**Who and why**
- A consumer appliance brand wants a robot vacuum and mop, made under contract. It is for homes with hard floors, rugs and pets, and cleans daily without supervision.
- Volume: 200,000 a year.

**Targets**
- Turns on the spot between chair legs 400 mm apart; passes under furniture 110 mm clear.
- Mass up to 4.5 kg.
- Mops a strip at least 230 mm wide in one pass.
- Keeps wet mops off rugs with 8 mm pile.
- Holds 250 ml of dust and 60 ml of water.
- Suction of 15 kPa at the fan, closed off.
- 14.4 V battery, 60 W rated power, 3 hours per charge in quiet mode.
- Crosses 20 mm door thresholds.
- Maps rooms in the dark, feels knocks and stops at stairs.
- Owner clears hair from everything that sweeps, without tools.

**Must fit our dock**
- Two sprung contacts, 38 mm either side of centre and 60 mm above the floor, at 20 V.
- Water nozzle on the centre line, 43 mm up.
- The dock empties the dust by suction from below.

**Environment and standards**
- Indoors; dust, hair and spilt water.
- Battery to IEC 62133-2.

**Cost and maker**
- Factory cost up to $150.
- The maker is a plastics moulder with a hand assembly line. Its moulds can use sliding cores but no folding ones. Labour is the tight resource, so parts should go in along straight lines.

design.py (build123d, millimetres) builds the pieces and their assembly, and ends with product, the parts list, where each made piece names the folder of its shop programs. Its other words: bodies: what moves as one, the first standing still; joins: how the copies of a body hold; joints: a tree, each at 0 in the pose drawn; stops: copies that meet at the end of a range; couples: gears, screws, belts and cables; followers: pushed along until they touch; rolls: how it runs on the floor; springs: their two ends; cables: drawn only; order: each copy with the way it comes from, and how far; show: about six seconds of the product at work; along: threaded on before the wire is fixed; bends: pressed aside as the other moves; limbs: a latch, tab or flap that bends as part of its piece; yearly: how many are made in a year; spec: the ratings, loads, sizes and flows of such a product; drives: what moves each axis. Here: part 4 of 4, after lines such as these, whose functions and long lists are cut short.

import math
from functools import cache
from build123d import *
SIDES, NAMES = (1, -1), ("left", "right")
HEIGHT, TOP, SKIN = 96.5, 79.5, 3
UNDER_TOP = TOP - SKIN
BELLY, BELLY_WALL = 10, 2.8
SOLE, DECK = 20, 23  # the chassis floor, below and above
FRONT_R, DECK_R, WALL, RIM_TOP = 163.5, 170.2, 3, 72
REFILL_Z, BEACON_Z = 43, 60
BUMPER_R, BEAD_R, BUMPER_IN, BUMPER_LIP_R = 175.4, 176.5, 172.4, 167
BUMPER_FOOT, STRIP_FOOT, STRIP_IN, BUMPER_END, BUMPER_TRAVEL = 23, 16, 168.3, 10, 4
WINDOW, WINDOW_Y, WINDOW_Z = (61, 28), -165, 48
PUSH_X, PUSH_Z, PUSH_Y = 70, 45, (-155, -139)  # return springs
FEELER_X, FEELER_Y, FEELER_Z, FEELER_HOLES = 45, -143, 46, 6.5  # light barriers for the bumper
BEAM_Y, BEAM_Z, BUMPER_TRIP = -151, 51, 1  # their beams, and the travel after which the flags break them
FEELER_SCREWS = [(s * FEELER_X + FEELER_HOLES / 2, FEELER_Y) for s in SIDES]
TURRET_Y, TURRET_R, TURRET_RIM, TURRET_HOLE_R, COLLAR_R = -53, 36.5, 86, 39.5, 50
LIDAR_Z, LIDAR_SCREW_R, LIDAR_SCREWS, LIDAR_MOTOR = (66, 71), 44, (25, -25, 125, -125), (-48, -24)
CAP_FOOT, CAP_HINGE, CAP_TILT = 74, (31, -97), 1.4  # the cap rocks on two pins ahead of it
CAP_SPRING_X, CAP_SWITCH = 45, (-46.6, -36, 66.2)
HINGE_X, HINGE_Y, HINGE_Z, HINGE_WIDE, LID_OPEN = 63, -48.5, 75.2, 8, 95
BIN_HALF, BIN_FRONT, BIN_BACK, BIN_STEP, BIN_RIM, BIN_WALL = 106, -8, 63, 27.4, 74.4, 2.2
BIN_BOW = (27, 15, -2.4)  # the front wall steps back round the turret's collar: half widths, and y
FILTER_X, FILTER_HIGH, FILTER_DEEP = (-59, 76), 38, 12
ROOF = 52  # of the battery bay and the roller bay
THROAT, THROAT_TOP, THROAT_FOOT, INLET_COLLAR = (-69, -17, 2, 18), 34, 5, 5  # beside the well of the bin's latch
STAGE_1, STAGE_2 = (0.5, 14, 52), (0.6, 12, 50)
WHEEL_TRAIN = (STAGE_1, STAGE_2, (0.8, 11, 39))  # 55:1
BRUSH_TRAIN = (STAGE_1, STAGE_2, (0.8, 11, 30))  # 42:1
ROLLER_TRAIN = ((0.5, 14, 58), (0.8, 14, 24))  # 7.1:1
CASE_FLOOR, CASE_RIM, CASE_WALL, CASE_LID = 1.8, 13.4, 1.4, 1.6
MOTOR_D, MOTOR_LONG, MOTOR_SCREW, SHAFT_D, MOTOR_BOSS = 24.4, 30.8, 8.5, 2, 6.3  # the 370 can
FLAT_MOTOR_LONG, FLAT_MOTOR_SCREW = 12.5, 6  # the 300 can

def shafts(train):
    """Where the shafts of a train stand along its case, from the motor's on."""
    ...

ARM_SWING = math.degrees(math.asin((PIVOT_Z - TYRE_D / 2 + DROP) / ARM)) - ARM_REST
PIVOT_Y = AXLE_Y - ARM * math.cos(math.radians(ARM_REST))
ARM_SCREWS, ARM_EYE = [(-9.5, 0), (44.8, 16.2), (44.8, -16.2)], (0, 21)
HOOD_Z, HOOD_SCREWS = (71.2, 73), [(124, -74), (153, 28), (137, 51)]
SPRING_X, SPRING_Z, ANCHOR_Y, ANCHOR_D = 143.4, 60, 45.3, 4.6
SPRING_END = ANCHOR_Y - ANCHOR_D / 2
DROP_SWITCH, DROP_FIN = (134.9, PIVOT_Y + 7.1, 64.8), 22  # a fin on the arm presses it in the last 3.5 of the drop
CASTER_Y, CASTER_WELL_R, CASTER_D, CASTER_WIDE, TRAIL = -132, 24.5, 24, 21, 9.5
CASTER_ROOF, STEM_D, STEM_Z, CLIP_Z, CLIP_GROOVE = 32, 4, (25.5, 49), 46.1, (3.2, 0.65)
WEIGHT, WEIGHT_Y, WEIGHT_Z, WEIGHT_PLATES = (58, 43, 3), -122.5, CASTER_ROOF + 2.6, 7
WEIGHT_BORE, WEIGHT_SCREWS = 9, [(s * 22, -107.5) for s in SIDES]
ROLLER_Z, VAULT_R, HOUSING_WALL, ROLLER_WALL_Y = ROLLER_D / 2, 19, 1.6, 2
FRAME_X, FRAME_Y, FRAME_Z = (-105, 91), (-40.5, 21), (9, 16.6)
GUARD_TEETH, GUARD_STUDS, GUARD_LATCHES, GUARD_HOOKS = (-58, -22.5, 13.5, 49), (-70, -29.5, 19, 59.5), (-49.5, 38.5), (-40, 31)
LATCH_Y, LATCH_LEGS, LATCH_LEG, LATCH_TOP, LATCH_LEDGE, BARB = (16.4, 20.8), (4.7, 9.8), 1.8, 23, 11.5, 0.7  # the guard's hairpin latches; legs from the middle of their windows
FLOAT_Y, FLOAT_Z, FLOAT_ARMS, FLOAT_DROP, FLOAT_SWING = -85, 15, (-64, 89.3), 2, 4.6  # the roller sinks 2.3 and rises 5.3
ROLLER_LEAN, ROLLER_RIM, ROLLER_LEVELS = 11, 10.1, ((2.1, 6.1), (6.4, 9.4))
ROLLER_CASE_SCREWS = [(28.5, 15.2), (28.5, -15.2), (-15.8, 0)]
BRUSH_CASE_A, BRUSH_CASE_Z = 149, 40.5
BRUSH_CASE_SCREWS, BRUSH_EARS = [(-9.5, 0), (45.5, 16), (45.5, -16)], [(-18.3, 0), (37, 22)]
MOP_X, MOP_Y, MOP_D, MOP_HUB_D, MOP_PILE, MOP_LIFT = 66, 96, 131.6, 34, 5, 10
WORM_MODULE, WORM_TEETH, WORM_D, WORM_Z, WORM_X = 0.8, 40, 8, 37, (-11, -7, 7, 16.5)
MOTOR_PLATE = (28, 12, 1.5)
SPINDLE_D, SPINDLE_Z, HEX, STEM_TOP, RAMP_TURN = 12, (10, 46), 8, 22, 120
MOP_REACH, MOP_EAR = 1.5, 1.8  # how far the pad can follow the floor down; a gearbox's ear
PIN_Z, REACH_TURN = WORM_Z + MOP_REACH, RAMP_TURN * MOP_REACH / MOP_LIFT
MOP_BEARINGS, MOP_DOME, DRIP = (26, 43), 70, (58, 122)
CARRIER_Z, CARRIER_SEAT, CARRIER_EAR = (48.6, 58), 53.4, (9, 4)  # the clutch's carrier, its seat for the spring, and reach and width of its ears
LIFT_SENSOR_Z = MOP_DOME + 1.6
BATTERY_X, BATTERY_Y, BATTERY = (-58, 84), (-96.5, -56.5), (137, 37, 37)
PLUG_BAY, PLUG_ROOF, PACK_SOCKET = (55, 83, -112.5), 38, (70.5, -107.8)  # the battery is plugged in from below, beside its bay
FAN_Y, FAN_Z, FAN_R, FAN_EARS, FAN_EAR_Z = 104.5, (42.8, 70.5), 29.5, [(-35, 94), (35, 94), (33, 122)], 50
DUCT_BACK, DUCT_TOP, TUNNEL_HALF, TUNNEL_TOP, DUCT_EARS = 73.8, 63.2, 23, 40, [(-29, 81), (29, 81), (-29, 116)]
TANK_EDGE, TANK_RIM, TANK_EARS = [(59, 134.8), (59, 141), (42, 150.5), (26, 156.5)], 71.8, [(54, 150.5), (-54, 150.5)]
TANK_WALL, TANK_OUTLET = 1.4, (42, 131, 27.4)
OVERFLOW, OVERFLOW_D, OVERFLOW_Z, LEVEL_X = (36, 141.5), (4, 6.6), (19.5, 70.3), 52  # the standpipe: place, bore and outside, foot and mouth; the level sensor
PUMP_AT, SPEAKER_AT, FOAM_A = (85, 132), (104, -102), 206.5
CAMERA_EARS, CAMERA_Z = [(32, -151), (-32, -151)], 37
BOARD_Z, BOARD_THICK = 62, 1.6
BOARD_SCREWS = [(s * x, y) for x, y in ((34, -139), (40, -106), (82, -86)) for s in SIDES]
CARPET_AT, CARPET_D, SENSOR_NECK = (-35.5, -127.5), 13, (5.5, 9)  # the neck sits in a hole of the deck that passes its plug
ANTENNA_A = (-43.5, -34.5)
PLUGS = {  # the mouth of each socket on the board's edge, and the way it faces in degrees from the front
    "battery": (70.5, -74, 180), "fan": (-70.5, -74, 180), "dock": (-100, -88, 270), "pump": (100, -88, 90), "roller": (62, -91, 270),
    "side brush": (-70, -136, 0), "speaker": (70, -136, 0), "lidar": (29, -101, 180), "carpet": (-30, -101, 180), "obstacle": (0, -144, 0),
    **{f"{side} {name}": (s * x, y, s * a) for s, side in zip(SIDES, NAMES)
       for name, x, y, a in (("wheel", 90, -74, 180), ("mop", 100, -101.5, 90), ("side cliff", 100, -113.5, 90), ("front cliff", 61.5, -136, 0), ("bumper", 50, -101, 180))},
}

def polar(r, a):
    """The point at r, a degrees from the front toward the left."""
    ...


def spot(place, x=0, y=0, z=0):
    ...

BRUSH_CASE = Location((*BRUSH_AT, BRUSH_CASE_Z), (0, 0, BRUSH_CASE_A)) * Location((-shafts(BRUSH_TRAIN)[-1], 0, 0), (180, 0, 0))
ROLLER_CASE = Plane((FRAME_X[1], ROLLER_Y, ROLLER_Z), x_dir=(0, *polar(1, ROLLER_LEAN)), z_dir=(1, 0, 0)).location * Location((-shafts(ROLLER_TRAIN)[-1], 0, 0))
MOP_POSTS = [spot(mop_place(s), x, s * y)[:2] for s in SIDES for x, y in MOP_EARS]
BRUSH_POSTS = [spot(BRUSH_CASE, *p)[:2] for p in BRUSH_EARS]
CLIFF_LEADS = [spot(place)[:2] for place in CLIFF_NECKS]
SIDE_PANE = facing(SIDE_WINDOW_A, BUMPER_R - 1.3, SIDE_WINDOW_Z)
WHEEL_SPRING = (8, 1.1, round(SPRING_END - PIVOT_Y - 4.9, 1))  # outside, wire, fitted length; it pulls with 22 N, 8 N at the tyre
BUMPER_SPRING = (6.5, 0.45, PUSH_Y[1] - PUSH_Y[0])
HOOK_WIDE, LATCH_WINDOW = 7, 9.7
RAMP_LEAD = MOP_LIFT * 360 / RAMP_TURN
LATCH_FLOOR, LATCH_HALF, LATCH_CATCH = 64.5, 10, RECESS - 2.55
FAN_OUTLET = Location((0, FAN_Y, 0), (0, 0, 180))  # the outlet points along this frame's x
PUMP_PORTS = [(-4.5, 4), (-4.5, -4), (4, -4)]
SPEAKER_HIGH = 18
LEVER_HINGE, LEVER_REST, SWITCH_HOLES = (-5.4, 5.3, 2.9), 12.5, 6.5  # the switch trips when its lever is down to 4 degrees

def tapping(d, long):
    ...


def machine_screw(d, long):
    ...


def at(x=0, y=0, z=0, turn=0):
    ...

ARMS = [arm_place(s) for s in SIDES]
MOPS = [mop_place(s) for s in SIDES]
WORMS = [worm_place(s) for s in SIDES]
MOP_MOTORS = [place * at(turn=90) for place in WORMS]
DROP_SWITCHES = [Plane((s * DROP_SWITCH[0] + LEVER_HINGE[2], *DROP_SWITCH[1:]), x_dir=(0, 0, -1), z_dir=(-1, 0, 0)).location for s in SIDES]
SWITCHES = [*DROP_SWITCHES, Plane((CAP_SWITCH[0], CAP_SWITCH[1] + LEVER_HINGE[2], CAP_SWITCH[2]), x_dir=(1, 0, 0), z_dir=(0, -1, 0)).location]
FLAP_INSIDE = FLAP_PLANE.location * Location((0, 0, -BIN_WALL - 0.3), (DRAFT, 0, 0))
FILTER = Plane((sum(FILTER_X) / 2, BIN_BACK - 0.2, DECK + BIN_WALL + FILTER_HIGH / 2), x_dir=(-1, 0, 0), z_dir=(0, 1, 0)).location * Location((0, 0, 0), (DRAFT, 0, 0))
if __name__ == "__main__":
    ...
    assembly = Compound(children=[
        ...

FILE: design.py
        *[at(x, y, BOARD_Z + BOARD_THICK) * tapping(2.9, 9.5) for x, y in BOARD_SCREWS],  # Board screw
        *[at(s * x, y, HOOD_Z[1]) * tapping(2.9, 9.5) for s in SIDES for x, y in HOOD_SCREWS],  # Hood screw
        *[at(x, y, WORM_Z + MOP_EAR) * tapping(2.9, 9.5) for x, y in MOP_POSTS],  # Mop screw
        *[at(x, y, BRUSH_CASE_Z) * tapping(2.9, 9.5) for x, y in BRUSH_POSTS],  # Brush case screw
        *[at(x, y, CAMERA_Z + 2) * tapping(2.9, 9.5) for x, y in CAMERA_EARS],  # Sensor screw
        *[at(x, y, FEELER_Z + 1.6) * tapping(2.2, 6.5) for x, y in FEELER_SCREWS],  # Bumper sensor screw
        *[at(x, y, WEIGHT_Z + WEIGHT_PLATES * WEIGHT[2]) * tapping(2.9, 32) for x, y in WEIGHT_SCREWS],  # Weight screw
        *[at(x, y, TUNNEL_TOP) * tapping(2.9, 9.5) for x, y in DUCT_EARS],  # Duct screw
        *[at(x, y, FAN_EAR_Z + 2) * tapping(2.9, 9.5) for x, y in FAN_EARS],  # Fan screw
        *[at(x, y, TANK_RIM + TANK_WALL) * tapping(2.9, 9.5) for x, y in TANK_EARS],  # Tank screw
        *[place * at(x, y, CASE_RIM + CASE_LID) * tapping(2.2, 6.5) for place, screws in zip((*ARMS, BRUSH_CASE), (ARM_SCREWS, ARM_SCREWS, BRUSH_CASE_SCREWS)) for x, y in screws],  # Gearbox screw
        ROLLER_CASE * at(*ROLLER_CASE_SCREWS[2], ROLLER_RIM + CASE_LID) * tapping(2.2, 6.5),  # Gearbox screw-10
        *[ROLLER_CASE * at(x, y, ROLLER_RIM + CASE_LID) * tapping(2.2, 16) for x, y in ROLLER_CASE_SCREWS[:2]],  # Roller case screw
        *[place * at(0, s * MOTOR_SCREW, CASE_FLOOR) * machine_screw(3, 5) for place in (*ARMS, ROLLER_CASE) for s in SIDES],  # Motor screw
        *[place * at(0, s * MOTOR_SCREW, MOTOR_PLATE[2]) * machine_screw(3, 5) for place in MOP_MOTORS for s in SIDES],  # Plate screw
        *[BRUSH_CASE * at(0, s * FLAT_MOTOR_SCREW, CASE_FLOOR) * machine_screw(2, 4) for s in SIDES],  # Brush motor screw
        *[mop * at(z=STEM_TOP) * tapping(2.9, 8) for mop in MOPS],  # Mop disc screw
    ])


# ======== Product

WHITE, GREY, DARK, BLACK, NATURAL = "#f2f2f0 plastic", "#b9bcbd plastic", "#3a3c3e plastic", "black plastic", "#ece8dc plastic"
UP, DOWN, LEFT, RIGHT, REAR, FRONT = [0, 0, 1], [0, 0, -1], [1, 0, 0], [-1, 0, 0], [0, 1, 0], [0, -1, 0]


def made(material, finish, *names, **more):
    return {name: {"folder": name.lower().replace(" ", "_"), "material": material, "finish": finish, **more} for name in names}


def bought(what, *names, **more):
    return {name: {"bought": what, **more} for name in names}


def unit(what, fixed, moving, grams, finish="zinc steel", moving_finish="steel", material="steel", **more):
    return {fixed: {"bought": what, "material": material, "finish": finish, "grams": grams[0], **more}, moving: {"bought": what, "material": material, "finish": moving_finish, "grams": grams[1]}}


def tapped(d, pitch, y):
    return [{"male": False, "d": d, "pitch": pitch, "from": [0, s * y, 0], "to": [0, s * y, -4.2]} for s in SIDES]


def copies(name, *numbers):
    return [f"{name}-{n}" for n in numbers]


def run(name, first, last):
    return copies(name, *range(first, last + 1))


def one(*names):
    return [f"{name}-1" for name in names]


def way(place, x=0, y=0, z=0):
    """A direction of that place, in the product's frame."""
    return [round(b - a, 6) for a, b in zip(spot(place), spot(place, x, y, z))]


def hinge_joint(name, on, at_point, axis, moves=None, **more):
    return {"name": name, "type": "hinge", "on": on, "moves": moves or name, "at": list(at_point), "axis": axis, **more}


def put(names, source=UP, travel=90, **more):
    return {"put": names, "from": source, "travel": travel, **more}


def first(*names):
    return {"put": list(names)}


def mesh(follows, drive, stage, between):
    return {"follows": follows, "drive": drive, "ratio": -stage[2] / stage[1], "between": between}


pieces = {
    **made("ABS", WHITE, "Chassis", "Bottom cover", "Side shell", "Rear panel", "Top cover", "Lid", "Bumper", "Bumper strip"),
    **made("PC", WHITE, "Lid hinge"),
    **made("PA6-GF30", WHITE, "Turret cap"),
    **made("silicone", "#e6e7e6 plastic", "Keypad"),
    **made("PC", "#0c0c0e plastic", "Front window", "Side window"),
    **made("ABS", DARK, "Hinge keeper", "Duct", "Roller housing", "Roller core", "Filter frame"),
    **made("acetal (POM)", DARK, "Wheel hub", "Left wheel case", "Right wheel case", "Wheel case lid", "Roller case", "Roller case lid", "Brush case", "Brush case lid"),
    **made("PA6-GF30", DARK, "Left wheel hood", "Right wheel hood", "Left mop case", "Right mop case", "Left mop case top", "Right mop case top"),
    **made("ABS", GREY, "Roller guard", "Mop disc", "Tank", "Tank lid"),
    **made("acetal (POM)", NATURAL, "First gear", "Axle gear", "Brush gear", "Roller compound gear", "Left mop wheel", "Right mop wheel", "Roller bush", "Clutch carrier"),
    **made("PA6", NATURAL, "Second gear", "Roller gear"),
    **made("PA6", BLACK, "Mop spindle", "Caster wheel", "Roller drive end", "Roller idle end"),
    **made("PA6", WHITE, "Caster fork"),
    **made("PA6", GREY, "Side brush"),
    **made("brass C360", "brass", "Worm"),
    **made("sintered steel", "steel", "Motor pinion"),
    **made("stainless steel 304", "steel", "Axle", "Caster stem", "Caster pin"),
    **made("bearing steel 100Cr6", "steel", "Clutch pin"),
    **made("rubber NR", "black rubber", "Tyre"),
    **made("rubber EPDM", "#d3261c plastic", "Roller sleeve"),
    **made("rubber EPDM", "black rubber", "Bellows", "Guard blade", "Flap seal", "Pump sleeve"),
    **made("foam", "black rubber", "Fan gasket", "Filter gasket", "Inlet gasket", "Exhaust foam"),
    **made("felt", "#8f9194 plastic", "Mop backing", "Spindle seal"),
    **made("PC", "clear", "Bin", "Bin top", "Bin flap", "Bin latch"),
    **made("galvanised steel DX51D", "zinc steel", "Motor plate", "Nose weight"),
    **made("brass C260", "nickel", "Charging plate"),
    **made("spring steel", "steel", "Wheel spring", "Bumper spring"),
    **made("stainless steel 304", "steel", "Mop spring"),
    **made("FR4", "green", "Main board"),
    **unit("brushed DC motor 370 with Hall encoder, 14.4 V 6 W, 5200 rpm", "Wheel motor", "Wheel motor shaft", (56, 3), threads=tapped(3, 0.5, MOTOR_SCREW)),
    **unit("brushed DC motor 370, 14.4 V 9 W, 10000 rpm", "Motor", "Motor shaft", (54, 1), threads=tapped(3, 0.5, MOTOR_SCREW)),
    **unit("brushed DC motor 300, 14.4 V 1 W, 6500 rpm", "Brush motor", "Brush motor shaft", (22, 0.5), threads=tapped(2, 0.4, FLAT_MOTOR_SCREW)),
    **unit("brushless fan motor with scroll, impeller and driver, 14.4 V 40 W, 18500 Pa", "Fan housing", "Fan impeller", (155, 15), NATURAL, GREY, "PBT-GF30"),
    **unit("360 degree lidar module with belt drive and motor, 5 V 2 W", "Lidar base", "Lidar head", (110, 50), DARK, "#0c0c0e plastic", "PC"),
    **unit("subminiature microswitch with lever, 13 x 6, 3 A", "Switch", "Switch lever", (0.5, 0.1), BLACK, "stainless steel", "PBT-GF30"),
    **bought("lithium-ion battery pack 4S2P 18650, 14.4 V 5200 mAh, with protection board and thermistor", "Battery", finish="#2a7fd4 plastic", material="PVC", grams=400),
    **bought("peristaltic water pump, two outlets, 5 V 1 W", "Pump", finish=GREY, material="acetal (POM)", grams=30),
    **bought("silicone duckbill valve with grommet", "Refill valve", finish="#55585a plastic", material="silicone", grams=0.4),
    **bought("voice speaker in a sealed box, 8 ohm 1 W", "Speaker", finish=BLACK, material="ABS", grams=14),
    **bought("infrared cliff sensor module, 5 V", "Cliff sensor", finish="#1c1c20 plastic", material="PC", grams=3),
    **bought("ultrasonic carpet sensor, 300 kHz, 5 V", "Carpet sensor", finish=BLACK, material="ABS", grams=4),
    **bought("structured-light obstacle sensor module, 5 V 1 W", "Obstacle sensor", finish=BLACK, material="PC", grams=22),
    **bought("infrared wall distance sensor module, 5 V", "Wall sensor", finish=BLACK, material="PC", grams=5),
    **bought("infrared dock receiver module, 5 V", "Dock receiver", finish="#0c0c0e plastic", material="PC", grams=2),
    **bought("reflective infrared sensor module, 5 V", "Lift sensor", finish="green", material="FR4", grams=0.5),
    **bought("slotted infrared light barrier module, 4 mm gap, 5 V", "Bumper sensor", finish=BLACK, material="PC", grams=1),
    **bought("capacitive water level sensor module, 5 V", "Water sensor", finish="green", material="FR4", grams=1.5),
    **bought("self-adhesive 2.4 GHz antenna with U.FL coax lead", "Antenna", finish=BLACK, material="PET", grams=0.5),
    **bought("Micro-Fit 3.0 panel connector, 3 way, on a lead", "Battery socket", finish=BLACK, material="PA6", grams=1),
    **bought("HF0406-KF-R drawn-cup roller clutch, one way, cup knurled for plastic seats, 4 x 8 x 6, 0.34 N m", "Clutch", finish="steel", material="steel", grams=1),
    **bought("pleated HEPA filter paper, E11", "Filter paper", finish="white", material="card", grams=5),
    **bought("chenille microfibre fabric, 5 mm pile", "Mop pile", finish="#b4b6b8 plastic", material="fabric", grams=17),
    **bought("nylon bristle bundle, 0.15 mm filaments", "Bristle tuft", finish="#a9abad plastic", material="PA6", grams=0.3, flexible=True),
    **bought("BEARING 685", "Axle bearing outer", "Axle bearing inner"),
    **bought("BEARING 6802", "Lower mop bearing outer", "Lower mop bearing inner"),
    **bought("BEARING 6804", "Upper mop bearing outer", "Upper mop bearing inner"),
    **bought("BEARING 683", "Worm bearing outer", "Worm bearing inner"),
    **bought("ISO4026 M2x3", "Worm screw"), **bought("MAGNET 6x3", "Magnet"), **bought("MAGNET 4x1.5", "Flap magnet"), **bought("DIN6799 3.2", "Caster clip"),
    **bought("ISO2338 2x14", "Gear pin"), **bought("ISO2338 2x12", "Roller gear pin"), **bought("ISO2338 3x16", "Lift pin"),
    **bought("TAPPING 2.9x8", "Bottom screw", "Mop disc screw"), **bought("TAPPING 2.9x13", "Lidar screw"),
    **bought("TAPPING 2.9x9.5", *[f"{part} screw" for part in ("Top", "Shell", "Board", "Hood", "Mop", "Brush case", "Sensor", "Duct", "Fan", "Tank")]),
    **bought("TAPPING 2.2x6.5", "Keeper screw", "Gearbox screw", "Bumper sensor screw"), **bought("TAPPING 2.2x9.5", "Strip screw"), **bought("TAPPING 2.2x16", "Roller case screw"),
    **bought("TAPPING 2.9x32", "Weight screw"),
    **bought("ISO7045 M3x5", "Motor screw", "Plate screw"), **bought("ISO7045 M2x4", "Brush motor screw"),  # each with a dry locking patch
}

bodies = {
    "frame": one("Chassis"),
    "bumper": one("Bumper", "Bumper strip", "Front window", "Side window") + run("Strip screw", 1, 8),
    "lid": one("Lid") + copies("Lid hinge", 1, 2),
    "bin": one("Bin", "Bin top", "Bin latch", "Filter frame", "Filter paper", "Filter gasket", "Flap seal", "Bin flap") + copies("Flap magnet", 1, 2),
    "turret": one("Turret cap"), "turret lever": ["Switch lever-3"],
    "lidar": one("Lidar head"),
    "fan": one("Fan impeller"),
    "caster swivel": one("Caster fork", "Caster stem", "Caster clip", "Caster pin"),
    "caster wheel": one("Caster wheel"),
    "roller float": one("Roller housing", "Roller guard", "Guard blade", "Roller case", "Roller case lid", "Roller gear pin") + copies("Roller bush", 1, 2)
                    + ["Motor-3", "Gearbox screw-10"] + copies("Roller case screw", 1, 2) + copies("Motor screw", 5, 6),
    "roller": one("Roller core", "Roller sleeve", "Roller drive end", "Roller idle end", "Roller gear"),
    "roller compound": one("Roller compound gear"),
    "roller rotor": ["Motor shaft-3", "Motor pinion-4"],
    "side brush": one("Brush gear", "Side brush") + copies("Bristle tuft", 1, 2),
    "brush second gear": ["Second gear-3"], "brush first gear": ["First gear-3"], "brush rotor": ["Brush motor shaft-1", "Motor pinion-3"],
}
joints = [
    {"name": "bumper", "type": "slide", "on": "frame", "moves": "bumper", "at": [0, -BUMPER_R, PUSH_Z], "axis": REAR, "range": [0, BUMPER_TRAVEL]},
    hinge_joint("turret", "frame", (0, CAP_HINGE[1], HINGE_Z), RIGHT, range=[0, CAP_TILT]),
    hinge_joint("turret lever", "frame", spot(SWITCHES[2], *LEVER_HINGE), FRONT, range=[-10.5, 0]),
    hinge_joint("lid", "frame", (0, HINGE_Y, HINGE_Z), LEFT, range=[0, LID_OPEN], holds_by="hand"),
    {"name": "bin", "type": "slide", "on": "frame", "moves": "bin", "at": [0, BIN_STEP, BIN_RIM], "axis": UP, "range": [0, 60], "comes_out": True, "holds_by": "hand", "after": {"lid": LID_OPEN, "bin latch": 8}},
    hinge_joint("lidar", "frame", (0, TURRET_Y, LIDAR_Z[1]), UP),
    hinge_joint("fan", "frame", (0, FAN_Y, FAN_Z[0]), UP),
    hinge_joint("caster swivel", "frame", (0, CASTER_Y, CASTER_ROOF), UP),
    hinge_joint("caster wheel", "caster swivel", (0, CASTER_Y + TRAIL, CASTER_D / 2), LEFT),
    hinge_joint("roller float", "frame", (0, FLOAT_Y, FLOAT_Z), LEFT, range=[-FLOAT_DROP, FLOAT_SWING], holds_by="load", lifted=True),
    *[hinge_joint(name, "roller float", spot(ROLLER_CASE, x), LEFT) for name, x in zip(("roller rotor", "roller compound", "roller"), shafts(ROLLER_TRAIN))],
    *[hinge_joint(name, "frame", spot(BRUSH_CASE, x), UP) for name, x in zip(("brush rotor", "brush first gear", "brush second gear", "side brush"), shafts(BRUSH_TRAIN))],
]
couples = [
    mesh("roller compound", "roller", ROLLER_TRAIN[1], one("Roller compound gear", "Roller gear")),
    mesh("roller rotor", "roller compound", ROLLER_TRAIN[0], ["Motor pinion-4", "Roller compound gear-1"]),
    mesh("brush second gear", "side brush", BRUSH_TRAIN[2], ["Second gear-3", "Brush gear-1"]),
    mesh("brush first gear", "brush second gear", STAGE_2, ["First gear-3", "Second gear-3"]),
    mesh("brush rotor", "brush first gear", STAGE_1, ["Motor pinion-3", "First gear-3"]),
]
drives = [
    {"joint": "roller", "by": ["Motor-3", "Motor shaft-3"], "rated": 0.05, "peak": 0.15, "speed": 7500},
    {"joint": "side brush", "by": one("Brush motor", "Brush motor shaft"), "rated": 0.03, "peak": 0.1, "speed": 780},
    {"joint": "lidar", "by": one("Lidar base", "Lidar head"), "rated": 0.005, "peak": 0.01, "speed": 1800},
    {"joint": "fan", "by": one("Fan housing", "Fan impeller"), "rated": 0.005, "peak": 0.01, "speed": 360000},
]
stops = [
    {"joint": "bumper", "at": 0, "between": one("Bumper strip", "Chassis")},
    {"joint": "bumper", "at": BUMPER_TRAVEL, "between": one("Bumper", "Chassis")},
    {"joint": "lid", "at": 0, "between": one("Lid", "Top cover")},
    {"joint": "bin", "at": 0, "between": one("Bin", "Chassis")},
    {"joint": "turret", "at": 0, "between": one("Turret cap", "Top cover")},
    {"joint": "roller float", "at": -FLOAT_DROP, "between": one("Roller housing", "Bottom cover")},
    {"joint": "roller float", "at": FLOAT_SWING, "between": one("Roller housing", "Chassis")},
]
joins = [
    [*one("Rear panel", "Side shell"), "weld"], [*one("Dock receiver", "Rear panel"), "glue"], [*one("Refill valve", "Rear panel"), "press"],
    [*one("Keypad", "Top cover"), "press"], [*one("Front window", "Bumper"), "glue"], [*one("Side window", "Bumper"), "glue"],
    [*one("Caster stem", "Caster fork"), "press"], [*one("Caster pin", "Caster fork"), "snap"], [*one("Caster clip", "Caster stem"), "snap"],
    [*one("Roller guard", "Roller housing"), "snap"], [*one("Side brush", "Brush gear"), "snap"], [*one("Guard blade", "Roller guard"), "press"], [*one("Roller sleeve", "Roller core"), "press"],
    [*one("Roller drive end", "Roller core"), "glue"], [*one("Roller idle end", "Roller core"), "glue"], [*one("Roller gear pin", "Roller case"), "press"],
    ["Motor pinion-4", "Motor shaft-3", "glue"], ["Motor pinion-3", "Brush motor shaft-1", "glue"], ["Gear pin-5", "Brush case-1", "press"], ["Gear pin-6", "Brush case-1", "press"],
    [*one("Bellows", "Chassis"), "glue"], [*one("Inlet gasket", "Bellows"), "glue"], [*one("Fan gasket", "Duct"), "glue"], [*one("Bin top", "Bin"), "weld"], [*one("Bin latch", "Bin top"), "weld"], [*one("Filter frame", "Bin"), "snap"],
    [*one("Filter paper", "Filter frame"), "glue"], [*one("Filter gasket", "Filter frame"), "glue"], [*one("Flap seal", "Bin"), "glue"], [*one("Exhaust foam", "Chassis"), "glue"],
    [*one("Bin flap", "Flap seal"), "glue"],
    ["Flap magnet-1", "Flap seal-1", "press"], ["Flap magnet-2", "Bin flap-1", "glue"],
    [*one("Tank lid", "Tank"), "weld"], [*one("Pump sleeve", "Chassis"), "press"], [*one("Pump", "Pump sleeve"), "press"], [*one("Speaker", "Chassis"), "glue"], [*one("Wall sensor", "Chassis"), "glue"],
    [*one("Water sensor", "Tank"), "glue"], [*one("Antenna", "Chassis"), "glue"], [*one("Battery socket", "Chassis"), "snap"],
    *[[part, "Chassis-1", "press"] for part in ("Switch-3", "Carpet sensor-1", *run("Cliff sensor", 1, 4))],
]
springs = [{"copy": "Bumper spring-3", "from": ["frame", [CAP_SPRING_X, TURRET_Y, CAP_FOOT - BUMPER_SPRING[2]]], "to": ["turret", [CAP_SPRING_X, TURRET_Y, CAP_FOOT]]}]
followers = [{"joint": "turret lever", "between": ["Switch lever-3", "Turret cap-1"], "toward": 1}]
wheel_groups, wheel_steps, mop_groups, mop_steps = [], [], [], []

for n, (s, side) in enumerate(zip(SIDES, NAMES), 1):
    c = lambda *names: [f"{name}-{n}" for name in names]
    arm, mop, out, back = ARMS[n - 1], MOPS[n - 1], [s, 0, 0], [-s, 0, 0]
    case, hood, tray, top, cam = [f"{side.capitalize()} {part}-1" for part in ("wheel case", "wheel hood", "mop case", "mop case top", "mop wheel")]
    pair, lid_screws = (2 * n - 1, 2 * n), run("Gearbox screw", 3 * n - 2, 3 * n)
    bodies |= {
        f"{side} arm": [case, *c("Wheel case lid", "Wheel motor"), *copies("Gear pin", *pair), *copies("Axle bearing outer", *pair), *copies("Motor screw", *pair), *lid_screws],
        f"{side} wheel": [*c("Axle", "Axle gear", "Wheel hub", "Tyre"), *copies("Axle bearing inner", *pair)],
        f"{side} second gear": c("Second gear"), f"{side} first gear": c("First gear"), f"{side} rotor": c("Wheel motor shaft", "Motor pinion"),
        f"{side} mop": [cam, *c("Lower mop bearing inner", "Upper mop bearing inner")],
        f"{side} mop lift": c("Mop spindle", "Lift pin", "Clutch pin", "Magnet", "Mop disc", "Mop disc screw", "Mop backing", "Mop pile"),
        f"{side} carrier": c("Clutch carrier", "Clutch"),
        f"{side} worm": c("Motor shaft", "Worm", "Worm screw", "Worm bearing inner"),
        f"{side} drop lever": c("Switch lever"),
    }
    joints += [
        hinge_joint(f"{side} arm", "frame", spot(arm), RIGHT, range=[0, ARM_SWING], holds_by="load", lifted=True),
        *[hinge_joint(f"{side} {name}", f"{side} arm", spot(arm, x), LEFT) for name, x in zip(("rotor", "first gear", "second gear", "wheel"), shafts(WHEEL_TRAIN))],
        hinge_joint(f"{side} mop", "frame", spot(mop, z=WORM_Z), [0, 0, -s]),
        {"name": f"{side} mop lift", "type": "screw", "on": f"{side} mop", "moves": f"{side} mop lift", "at": spot(mop, z=WORM_Z), "axis": UP,
         "pitch": -s * RAMP_LEAD, "range": sorted([s * REACH_TURN, -s * RAMP_TURN]), "holds_by": "load", "lifted": True},
        {"name": f"{side} carrier", "type": "slide", "on": "frame", "moves": f"{side} carrier", "at": spot(mop, z=CARRIER_SEAT), "axis": UP, "range": [-MOP_REACH, MOP_LIFT]},
        hinge_joint(f"{side} worm", "frame", spot(WORMS[n - 1]), way(WORMS[n - 1], z=1)),
        hinge_joint(f"{side} drop lever", "frame", spot(DROP_SWITCHES[n - 1], *LEVER_HINGE), RIGHT, range=[-10.5, 0]),
    ]
    couples += [
        mesh(f"{side} second gear", f"{side} wheel", WHEEL_TRAIN[2], c("Second gear", "Axle gear")),
        mesh(f"{side} first gear", f"{side} second gear", STAGE_2, c("First gear", "Second gear")),
        mesh(f"{side} rotor", f"{side} first gear", STAGE_1, c("Motor pinion", "First gear")),
        {"follows": f"{side} worm", "drive": f"{side} mop", "ratio": WORM_TEETH, "between": [*c("Worm"), cam]},
    ]
    drives += [
        {"joint": f"{side} wheel", "by": c("Wheel motor", "Wheel motor shaft"), "rated": 0.2, "peak": 0.6, "speed": 490},
        {"joint": f"{side} mop", "by": c("Motor", "Motor shaft"), "rated": 0.2, "peak": 0.25, "speed": 1200},
    ]
    stops += [{"joint": f"{side} arm", "at": 0, "between": [case, hood]}, {"joint": f"{side} arm", "at": ARM_SWING, "between": [case, "Chassis-1"]}]
    stops += [{"joint": f"{side} mop lift", "at": end, "between": [*c("Lift pin"), cam]} for end in (s * REACH_TURN, -s * RAMP_TURN)]
    followers += [{"joint": f"{side} drop lever", "between": [*c("Switch lever"), case], "toward": 1}, {"joint": f"{side} carrier", "between": c("Clutch carrier", "Clutch pin"), "toward": -1}]
    springs += [
        {"copy": f"Wheel spring-{n}", "from": [f"{side} arm", [s * SPRING_X, SPRING_END - WHEEL_SPRING[2], SPRING_Z]], "to": ["frame", [s * SPRING_X, SPRING_END, SPRING_Z]]},
        {"copy": f"Bumper spring-{n}", "from": ["bumper", [s * PUSH_X, PUSH_Y[0], PUSH_Z]], "to": ["frame", [s * PUSH_X, PUSH_Y[1], PUSH_Z]]},
        {"copy": f"Mop spring-{n}", "from": [f"{side} carrier", spot(mop, z=CARRIER_SEAT)], "to": ["frame", spot(mop, z=MOP_DOME)]},
    ]
    joins += [
        *[[pin, case, "press"] for pin in copies("Gear pin", *pair)], *[[race, case, "press"] for race in copies("Axle bearing outer", *pair)],
        *[[race, f"Axle-{n}", "press"] for race in copies("Axle bearing inner", *pair)],
        *[[*c(a, b), how] for a, b, how in (("Axle gear", "Axle", "press"), ("Wheel hub", "Axle", "press"), ("Tyre", "Wheel hub", "press"), ("Motor pinion", "Wheel motor shaft", "glue"),
                                            ("Worm bearing inner", "Worm", "press"), ("Clutch pin", "Mop spindle", "press"), ("Clutch", "Clutch carrier", "press"),
                                            ("Lift pin", "Mop spindle", "press"), ("Magnet", "Mop spindle", "glue"), ("Mop disc screw", "Magnet", "magnet"),
                                            ("Mop backing", "Mop disc", "glue"), ("Mop pile", "Mop backing", "sew"))],
        [*c("Lower mop bearing outer"), tray, "press"], [*c("Upper mop bearing outer"), top, "press"], [*c("Lower mop bearing inner"), cam, "press"], [*c("Upper mop bearing inner"), cam, "press"],  # shoulders shut each bearing in
        [*c("Worm bearing outer"), tray, "press"], [*c("Lift sensor"), top, "glue"], [*c("Switch"), hood, "press"],
        [*c("Charging plate"), "Rear panel-1", "glue"], [*c("Lid hinge"), "Lid-1", "weld"],
        [*c("Bristle tuft"), "Side brush-1", "weld"],
    ]
    hub_bearing, gear_bearing = [[f"Axle bearing {race}-{k}" for race in ("outer", "inner")] for k in pair]
    wheel_groups += [
        {"group": f"{side} motor", "steps": [first(*c("Wheel motor", "Wheel motor shaft"))]},
        {"group": f"{side} tyre", "steps": [first(*c("Wheel hub")), put(c("Tyre"), back, 25)]},
        # No press force crosses the balls. The bare axle takes the hub's bearing by its inner ring, to a depth stop, and the two go into the case by its outer ring.
        # A flat sleeve presses both rings of the gear's bearing, with the axle's end and the case's boss on the anvil. For the hub, the axle's other end is on the anvil; for the gear, the hub.
        {"group": f"{side} axle", "steps": [first(*c("Axle")), put(hub_bearing, back, 15)]},
        {"group": f"{side} wheel module", "steps": [
            first(case), put([f"@{side} motor"], back, 45), put(copies("Motor screw", *pair), out, 25), put(c("Motor pinion"), out, 20), put(copies("Gear pin", *pair), out, 20),
            put([f"@{side} axle"], back, 45), put(gear_bearing, out, 20),
            put([f"@{side} tyre"], back, 45), put(c("First gear"), out, 20), put(c("Second gear"), out, 20), put(c("Axle gear"), out, 20), put(c("Wheel case lid"), out, 10), put(lid_screws, out, 12)]},
        {"group": f"{side} hood", "steps": [first(hood), put(c("Switch", "Switch lever"), DOWN, 30)]},
    ]
    wheel_steps += [put([f"@{side} wheel module"]), put(c("Wheel spring")), put([f"@{side} hood"]), put(run("Hood screw", 3 * n - 2, 3 * n))]
    mop_groups += [
        {"group": f"{side} worm drive", "steps": [first(*c("Motor", "Motor shaft")), *[put(parts, way(WORMS[n - 1], z=1), 14) for parts in (c("Motor plate"), copies("Plate screw", *pair), c("Worm"), c("Worm bearing outer", "Worm bearing inner"))],
                                                 put(c("Worm screw"), way(WORMS[n - 1], 1), 20)]},
        {"group": f"{side} clutch", "steps": [first(*c("Clutch carrier")), put(c("Clutch"), DOWN, 10)]},
        {"group": f"{side} spindle", "steps": [first(*c("Mop spindle")), put(c("Magnet"), DOWN, 20), put(c("Lift pin"), way(mop, 1), 18), put(c("Clutch pin"), UP, 10)]},
        {"group": f"{side} pad", "steps": [first(*c("Mop disc")), put(c("Mop disc screw"), UP, 12), put(c("Mop backing"), DOWN, 10), put(c("Mop pile"), DOWN, 10)]},
    ]
    mop_steps += [
        put([tray]), put(c("Spindle seal")), put(c("Lower mop bearing outer", "Lower mop bearing inner")), put([f"@{side} worm drive"]), put([cam]), put([f"@{side} spindle"]),
        put(c("Upper mop bearing outer", "Upper mop bearing inner")), put([f"@{side} clutch"]), put(c("Mop spring")), put([top]), put(run("Mop screw", 3 * n - 2, 3 * n)), put(c("Lift sensor")),
    ]

order = [
    *wheel_groups, *mop_groups,
    {"group": "brush drive", "steps": [
        first("Brush case-1"), put(one("Brush motor", "Brush motor shaft"), UP, 15), put(copies("Brush motor screw", 1, 2), DOWN, 20), put(["Motor pinion-3"], DOWN, 20), put(copies("Gear pin", 5, 6), DOWN, 20),
        put(["First gear-3"], DOWN, 20), put(["Second gear-3"], DOWN, 20), put(one("Brush gear"), DOWN, 20), put(one("Brush case lid"), DOWN, 25), put(run("Gearbox screw", 7, 9), DOWN, 12)]},
    {"group": "roller drive", "steps": [
        first("Roller case-1"), put(["Motor-3", "Motor shaft-3"], RIGHT, 15), put(copies("Motor screw", 5, 6), LEFT, 20), put(["Motor pinion-4"], LEFT, 15), put(one("Roller gear pin"), LEFT, 15),
        put(one("Roller gear"), LEFT, 20), put(one("Roller compound gear"), LEFT, 15), put(one("Roller case lid"), LEFT, 15), put(["Gearbox screw-10"], LEFT, 12)]},
    {"group": "roller module", "steps": [first("Roller housing-1"), put(["@roller drive"], LEFT, 50), put(copies("Roller case screw", 1, 2), LEFT, 20)]},
    {"group": "roller", "steps": [
        first("Roller core-1"), put(one("Roller sleeve"), LEFT, 175), put(one("Roller drive end"), LEFT, 15), put(one("Roller idle end"), RIGHT, 15), put(["Roller bush-1"], RIGHT, 10), put(["Roller bush-2"], LEFT, 12)]},
    {"group": "guard", "steps": [first("Roller guard-1"), put(one("Guard blade"), UP, 25)]},
    {"group": "caster", "steps": [first("Caster fork-1"), put(one("Caster stem"), UP, 12)]},
    {"group": "caster wheel", "steps": [first("Caster wheel-1"), put(one("Caster pin"), LEFT, 30)]},
    {"group": "brush", "steps": [first("Side brush-1"), put(copies("Bristle tuft", 1, 2), DOWN, 15)]},
    {"group": "tank", "steps": [first("Tank-1"), put(one("Tank lid"), UP, 10), put(one("Water sensor"), FRONT, 10)]},
    {"group": "shell", "steps": [first("Side shell-1"), put(one("Rear panel"), FRONT, 170), put(copies("Charging plate", 1, 2), REAR, 15), put(one("Dock receiver"), REAR, 20)]},
    {"group": "top", "steps": [
        first("Top cover-1"), put(one("Keypad"), DOWN, 15), put(copies("Lid hinge", 1, 2), DOWN, 15), put(one("Turret cap"), DOWN, 30),
        put(run("Hinge keeper", 1, 4), DOWN, 15), put(run("Keeper screw", 1, 4), DOWN, 15), put(one("Lid"), UP, 10)]},
    {"group": "bumper", "steps": [first("Bumper-1"), put(one("Front window"), FRONT, 20), put(one("Side window"), way(SIDE_PANE.location, z=1), 10)]},
    {"group": "flap", "steps": [first("Flap seal-1"), *[put([part], way(FLAP_INSIDE, z=-1), 10) for part in ("Flap magnet-1", "Bin flap-1", "Flap magnet-2")]]},
    {"group": "filter", "steps": [first("Filter frame-1"), put(one("Filter paper"), way(FILTER, z=-1), 20), put(one("Filter gasket"), REAR, 5)]},
    {"group": "bin", "steps": [
        first("Bin-1"), {"put": ["@flap"], "path": [way(FLAP_INSIDE, z=-4), [0, 0, 60]]}, put(one("Bin top"), UP, 20), put(one("Bin latch"), UP, 20), put(["@filter"], REAR, 20)]},
    first("Chassis-1"),
    put(["@caster"], DOWN, 55), put(one("Caster clip"), RIGHT, 12), *[put([plate]) for plate in run("Nose weight", 1, WEIGHT_PLATES)], put(copies("Weight screw", 1, 2)),
    put(one("Carpet sensor", "Battery socket") + run("Cliff sensor", 1, 4), DOWN, 40),
    put(["@brush drive"]), put(copies("Brush case screw", 1, 2)),
    put(["@roller module"], DOWN, 80), put(one("Bellows")), put(one("Inlet gasket")),
    *wheel_steps, *mop_steps,
    put(one("Duct")), put(run("Duct screw", 1, 3)), put(one("Fan gasket")), put(one("Fan housing", "Fan impeller")), put(run("Fan screw", 1, 3)),
    put(["@tank"]), put(copies("Tank screw", 1, 2)), put(one("Pump sleeve")), put(one("Pump", "Speaker", "Exhaust foam", "Wall sensor", "Obstacle sensor")), put(copies("Sensor screw", 1, 2)),
    put(copies("Bumper sensor", 1, 2)), put(copies("Bumper sensor screw", 1, 2)), put(["Switch-3", "Switch lever-3"]), put(run("Bumper spring", 1, 3)),
    {"put": one("Antenna"), "path": [[*polar(-1.5, sum(ANTENNA_A) / 2), 0], [0, 0, 20]]},
    put(one("Main board")), put(run("Board screw", 1, 6)), put(one("Lidar base", "Lidar head")), put(run("Lidar screw", 1, 4)),
    put(["@shell"]), put(run("Shell screw", 1, 4)), put(one("Refill valve"), REAR, 25), put(["@bin"]),
    put(["@top"], UP, 40), put(run("Top screw", 1, 6), DOWN),
    put(["@bumper"], FRONT, 200), put(one("Bumper strip"), DOWN, 40), put(run("Strip screw", 1, 8), DOWN, 30),
    put(one("Battery"), DOWN, 60), put(one("Bottom cover"), DOWN, 40), put(run("Bottom screw", 1, 9), DOWN, 30),
    put(["@roller"], DOWN, 50), {"put": ["@guard"], "turn": {"at": [0, FRAME_Y[0], FRAME_Z[1] + 0.05], "axis": RIGHT, "angle": 3.5}, "path": [[0, -0.7, 0], [0, 0, -30]]},
    put(["@caster wheel"], DOWN, 30), put(["@brush"], DOWN, 25), put(["@left pad"], DOWN, 35), put(["@right pad"], DOWN, 35),
]

PLUG_Z, LANE_Z, HOSE_Z, BEND = BOARD_Z + BOARD_THICK + 2.4, (HOOD_Z[1] + UNDER_TOP) / 2, 73.5, 3.7


def lead(d, colours, *corners, end="frame"):
    """A sheathed cable or a hose, or with two colours a pair of wires, d wide along its corners, each bent to BEND widths."""
    corners = [Vector(*p) for p in corners]
    legs = [(b - a).normalized() for a, b in zip(corners, corners[1:])]
    through = [(corners[0], legs[0])]
    for corner, before, after in zip(corners[1:], legs, legs[1:]):
        half, r = math.radians(before.get_angle(after)) / 2, BEND * d
        reach = r * math.tan(half)
        arc = [(corner - before * reach, before), (corner + (after - before).normalized() * (r / math.cos(half) - r), (before + after).normalized()), (corner + after * reach, after)]
        through += [step for step in arc[::1 if half > 0.3 else 2] if (step[0] - through[-1][0]).length > 0.1]
    if (corners[-1] - through[-1][0]).length < 0.1:
        through.pop()
    through.append((corners[-1], legs[-1]))
    sides = [Vector(1, 0, 0) if abs(legs[0].Z) > 0.9 else Vector(0, 0, 1).cross(legs[0])]
    for _, heading in through:
        sides.append((sides[-1] - heading * sides[-1].dot(heading)).normalized())
    rounded, cores = lambda v: [round(c, 3) for c in v], colours.split()
    return [{"d": round(d / len(cores), 2), "finish": f"{colour} rubber" if colour != "clear" else colour,
             "through": [[end if k == len(through) - 1 else "frame", rounded(p + side * d * (n - (len(cores) - 1) / 2) / len(cores)), rounded(heading)]
                         for k, ((p, heading), side) in enumerate(zip(through, sides[1:]))]} for n, colour in enumerate(cores)]


def plug(name, out, aside=0):
    """From a socket's mouth straight out."""
    x, y, a = PLUGS[name]
    return [(x + polar(r, a)[0] + polar(aside, a + 90)[0], y + polar(r, a)[1] + polar(aside, a + 90)[1], PLUG_Z) for r in (0, out)]


def down_to(point, z0, z1):
    return [(*point, z0), (*point, z1)]


def under_board(name):
    """From a socket round the board's edge and back beneath it."""
    mouth, turn = plug(name, 6)
    return [mouth, turn, (*turn[:2], PLUG_Z - 11)]


# Rails: 14.4 V, 5 A from the battery through a 7 A fuse and a power switch, which the power key closes and the controller holds; switched off, the robot draws 0.1 mA.
# 5 V, 2 A from a step-down converter, which either that rail or the dock's 20 V feeds, so that the dock wakes a flat robot; 3.3 V, 0.6 A from a regulator on 5 V.
# A charger of its own fills the battery from the dock: 0.1 A while it is flat, then 1 A, then 16.8 V, and only while its thermistor (white wire) reads 0 to 45 C. The controller reads the dock's volts.
# Wheel motors: a DRV8870 each, limited to 1 A, or with the pads up to the current that gives 0.2 N m at the wheel, as the controller sets the drivers' reference voltage; by the wheel leads, which also carry the two Hall channels of each encoder and branch to the wheel-drop switches.
# Mop motors: a DRV8870 each, 1 A, by the mop leads, which go on to the lift sensors. Roller motor: DRV8870, 2 A, by the roller lead. Side brush motor: DRV8870, 0.5 A, by its lead.
# The controller reads the current of these four at their shunts, and stops one that has jammed.
# Fan: 14.4 V, 2.8 A to its own driver, with PWM and tacho, by the fan lead. Pump: 5 V, 0.2 A by a transistor and the pump lead, which goes on to the water sensor. Speaker: class D amplifier, by its lead.
# Lidar and obstacle sensor: 5 V and a serial line each to the Linux module, which makes the map; its antenna hangs on a coax lead.
# Cliff, wall, carpet and bumper sensors, turret switch and dock receiver: inputs of the controller, each by its lead; the dock lead carries the charge.
# There are no brakes and no stop button: the keys, the wheel-drop switches and the cliff sensors stop all drivers through the controller.
ports = [(PUMP_AT[0] + x, PUMP_AT[1] + y) for x, y in PUMP_PORTS]
cables = [
    *[core for colour, d, aside in (("red", 1.6, -3), ("white", 1.2, 0), ("black", 1.6, 3)) for x, y in [(PACK_SOCKET[0] - aside, PACK_SOCKET[1])]
      for corners in ([*plug("battery", 13, aside), (x, PLUGS["battery"][1] + 13, ROOF + 2), *down_to((x, y), ROOF + 2, PLUG_ROOF + 9.1)],  # from the board to the socket beside the bay
                      [*down_to((x, y), PLUG_ROOF - 2.1, BELLY + 5), *down_to((x, BATTERY_Y[0] + 0.6), BELLY + 5, PLUG_ROOF - 2)])  # the battery's own lead, in a loop
      for core in lead(d, colour, *corners)],
    *lead(1.4, "green black", *plug("right bumper", 7, -3), (-47, -94, 55), (-31, -88, 55), (-29, -46, 55), (-36, CAP_SWITCH[1], 58), (CAP_SWITCH[0] + 5.6, CAP_SWITCH[1], 61.2)),
    *lead(1.1, "grey", (-27, -128, PLUG_Z + 1.5), (-40, -127, 70), (-80, -124, 70), (-92, -124, 68), (*polar(FRONT_R - 3.2, -38), 68)),
    *lead(1.4, "green", (92, 127, 38), (92, 116, 56), (68, 122, 58), (62, 128, 58), (LEVEL_X, TANK_EDGE[0][1] - 2.4, 58)),
    *lead(2.4, "red black", *plug("roller", 12), (50, -25, 58), (59.8, -25, 58), end="roller float"),
    *lead(3, "black", *plug("fan", 12), (-90, -62, LANE_Z), (-128, -62, LANE_Z), (-141.8, -45, LANE_Z), (-141.8, 64, LANE_Z), (-118, 90, 72), (-88, 111, 68), (-50, 111, 67), (-19.5, FAN_Y, 67)),
    *lead(2.4, "red blue", *plug("dock", 7), (-122, -88, LANE_Z), (-145, -54, LANE_Z), (-145, 66, 75), (-84, 128, 75), (-40, 144, 75), (-20, 158.6, 75), *down_to((-3, 158.6), 75, BEACON_Z + 4)),
    *lead(1.8, "red black", *plug("pump", 7), (122, -88, LANE_Z), (145, -54, LANE_Z), (145, 64, LANE_Z), (114, 102, 68), (103, 118, 42), (92, 127, 38)),
    *lead(2.2, "black", *plug("lidar", 8), (27, -85, 68)),
    *lead(1.8, "black", *plug("obstacle", 8), (0, -152, WINDOW_Z + 11.1)),
    *lead(1.4, "yellow", *under_board("carpet"), *down_to(CARPET_AT, PLUG_Z - 11, DECK + 0.1)),
    *lead(1.4, "red black", *under_board("side brush"), (-75, -127.5, PLUG_Z - 11)),
    *lead(1.4, "white black", *under_board("speaker"), *down_to(SPEAKER_AT, PLUG_Z - 11, DECK + SPEAKER_HIGH + 0.1)),
    *lead(1.6, "blue", *plug("right side cliff", 10, 2), (-133, -100, PLUG_Z), (-150, -72, PLUG_Z), (-158.5, -51, 64), (-155.5, -40, 62)),
    *lead(3, "clear", TANK_OUTLET, (TANK_OUTLET[0], 119.5, TANK_OUTLET[2]), (TANK_OUTLET[0], 119.5, HOSE_Z), *down_to(ports[0], HOSE_Z, DECK + 39)),
    *lead(3, "clear", *down_to(ports[1], DECK + 39, HOSE_Z), *down_to(DRIP, HOSE_Z, DECK + 4.5)),
    *lead(3, "clear", *down_to(ports[2], DECK + 39, HOSE_Z), (70, 111, HOSE_Z), (-40, 111, HOSE_Z), *down_to((-DRIP[0], DRIP[1]), HOSE_Z, DECK + 4.5)),
]
for n, (s, side) in enumerate(zip(SIDES, NAMES)):
    mirrored = lambda *points: [(s * x, y, z) for x, y, z in points]
    cables += [
        *lead(2.6, "black", *plug(f"{side} wheel", 25), *mirrored((91, -49, 46.6), (98.4, PIVOT_Y - 7.5, 46.6)), end=f"{side} arm"),  # a service loop, 50 long; its ends are never more than 27 apart
        *lead(1.4, "yellow black", *plug(f"{side} wheel", 12, -5 * s), *mirrored((101, -54, 74.2), (124, -54, 74.2), (DROP_SWITCH[0], -50, 74.6), *down_to((DROP_SWITCH[0], DROP_SWITCH[1] + 6), 74.6, 66))),
        *lead(2.6, "black", *plug(f"{side} mop", 6), *mirrored((120, -100, LANE_Z), (148.2, -55, LANE_Z), (148.2, 51, LANE_Z), (146.5, 68, 66), (121, 69, 66), (117.6, 72.7, 46))),
        *lead(1.4, "yellow", *mirrored((114, 76.3, 49.4), (114, 76.3, LIFT_SENSOR_Z + 0.8), (70.6, 91.6, LIFT_SENSOR_Z + 0.8))),
        *lead(1.6, "yellow", *plug(f"{side} side cliff", 9, 1.5 * s), *down_to(CLIFF_LEADS[n + 2], 50, DECK + 0.1)),
        *lead(1.6, "yellow", plug(f"{side} front cliff", 0)[0], *down_to(CLIFF_LEADS[n], PLUG_Z, DECK + 0.1)),
        *lead(1.4, "blue", *under_board(f"{side} bumper"), *mirrored((50, -120, PLUG_Z - 11), (FEELER_X, -134, BEAM_Z + 2), (FEELER_X, FEELER_Y - 2.4, BEAM_Z + 2))),
        *lead(1.4, ("red", "black")[n], *mirrored((10.2, 158.6, BEACON_Z + 2), (22, 158.6, 71.2), (29, 164.4, 71.2), (35, 164.6, 70.9))),
    ]

guard_latches = [
    {"name": f"{side} guard latch", "of": "Roller guard-1", "at": [x - s * (LATCH_LEGS[0] + LATCH_LEG / 2), sum(LATCH_Y) / 2, LATCH_TOP - LATCH_LEG], "axis": [0, s, 0], "range": [0, 6],
     "box": [[min(ends), LATCH_WINDOW + 0.6, 0], [max(ends), LATCH_Y[1] + 0.1, LATCH_TOP - LATCH_LEG - 1.2]]}
    for s, side, x in zip(SIDES, NAMES, GUARD_LATCHES[::-1]) for ends in [(x - s * (LATCH_LEGS[0] - 1.6), x - s * (LATCH_LEGS[0] + LATCH_LEG + 1))]]

product = {
    "name": "Robot vacuum and mop",
    "yearly": 200000,
    "pieces": pieces, "bodies": bodies, "joins": joins, "joints": joints, "couples": couples, "drives": drives, "stops": stops, "followers": followers, "springs": springs,
    "limbs": [*guard_latches, {"name": "bin latch", "of": "Bin latch-1", "box": [[-LATCH_HALF - 1, BIN_BOW[2] - 2, LATCH_FLOOR + 2], [LATCH_HALF + 1, BIN_BOW[2] + 6, TOP]],
               "at": [0, BIN_BOW[2] + 0.9, LATCH_FLOOR + 2], "axis": RIGHT, "range": [0, 8]}],
    "bends": [one("Bellows", "Roller housing")],
    "rolls": {"along": FRONT, "wheels": [["left wheel", "Tyre-1"], ["right wheel", "Tyre-2"], ["caster wheel", "Caster wheel-1"]]},
    "cables": cables, "order": order,
    "show": [
        {"move": {"lidar": 720, "fan": 1440, "side brush": 360, "roller": 720, "left mop": 360, "right mop": 360, "roll": 110}, "seconds": 1.5},
        {"move": {"lidar": 1800, "fan": 3600, "side brush": 1080, "roller": 2160, "left mop": 1080, "right mop": 1080, "roll": 330}, "seconds": 2, "steady": True},
        {"move": {"bumper": BUMPER_TRAVEL, "turret": CAP_TILT, "lidar": 1980}, "seconds": 0.4},
        {"move": {"bumper": 0, "turret": 0, "lidar": 2520, "left mop": 1080 - RAMP_TURN, "right mop": 1080 - RAMP_TURN, "left mop lift": -RAMP_TURN, "right mop lift": RAMP_TURN, "roller float": FLOAT_SWING, "roll": 220}, "seconds": 1.2},
        {"move": {"lid": LID_OPEN, "roller float": 0}, "seconds": 1},
    ],
    "spec": {"size": [353, 350, HEIGHT], "grams": 3900, "volts": 14.4, "watts": 60, "run_hours": 3, "flows": [
        {"of": "air", "in": [sum(THROAT[:2]) / 2, THROAT_FOOT, ROLLER_Z], "out": [0, BIN_BACK - FILTER_DEEP - 10, ROOF], "bore": 8},  # from the roller to the filter
        {"of": "air", "in": [0, BIN_BACK + 5.5, ROOF], "out": list(spot(FAN_OUTLET, 38, -21, ROOF)), "bore": 3}]},  # from the filter through the fan
}
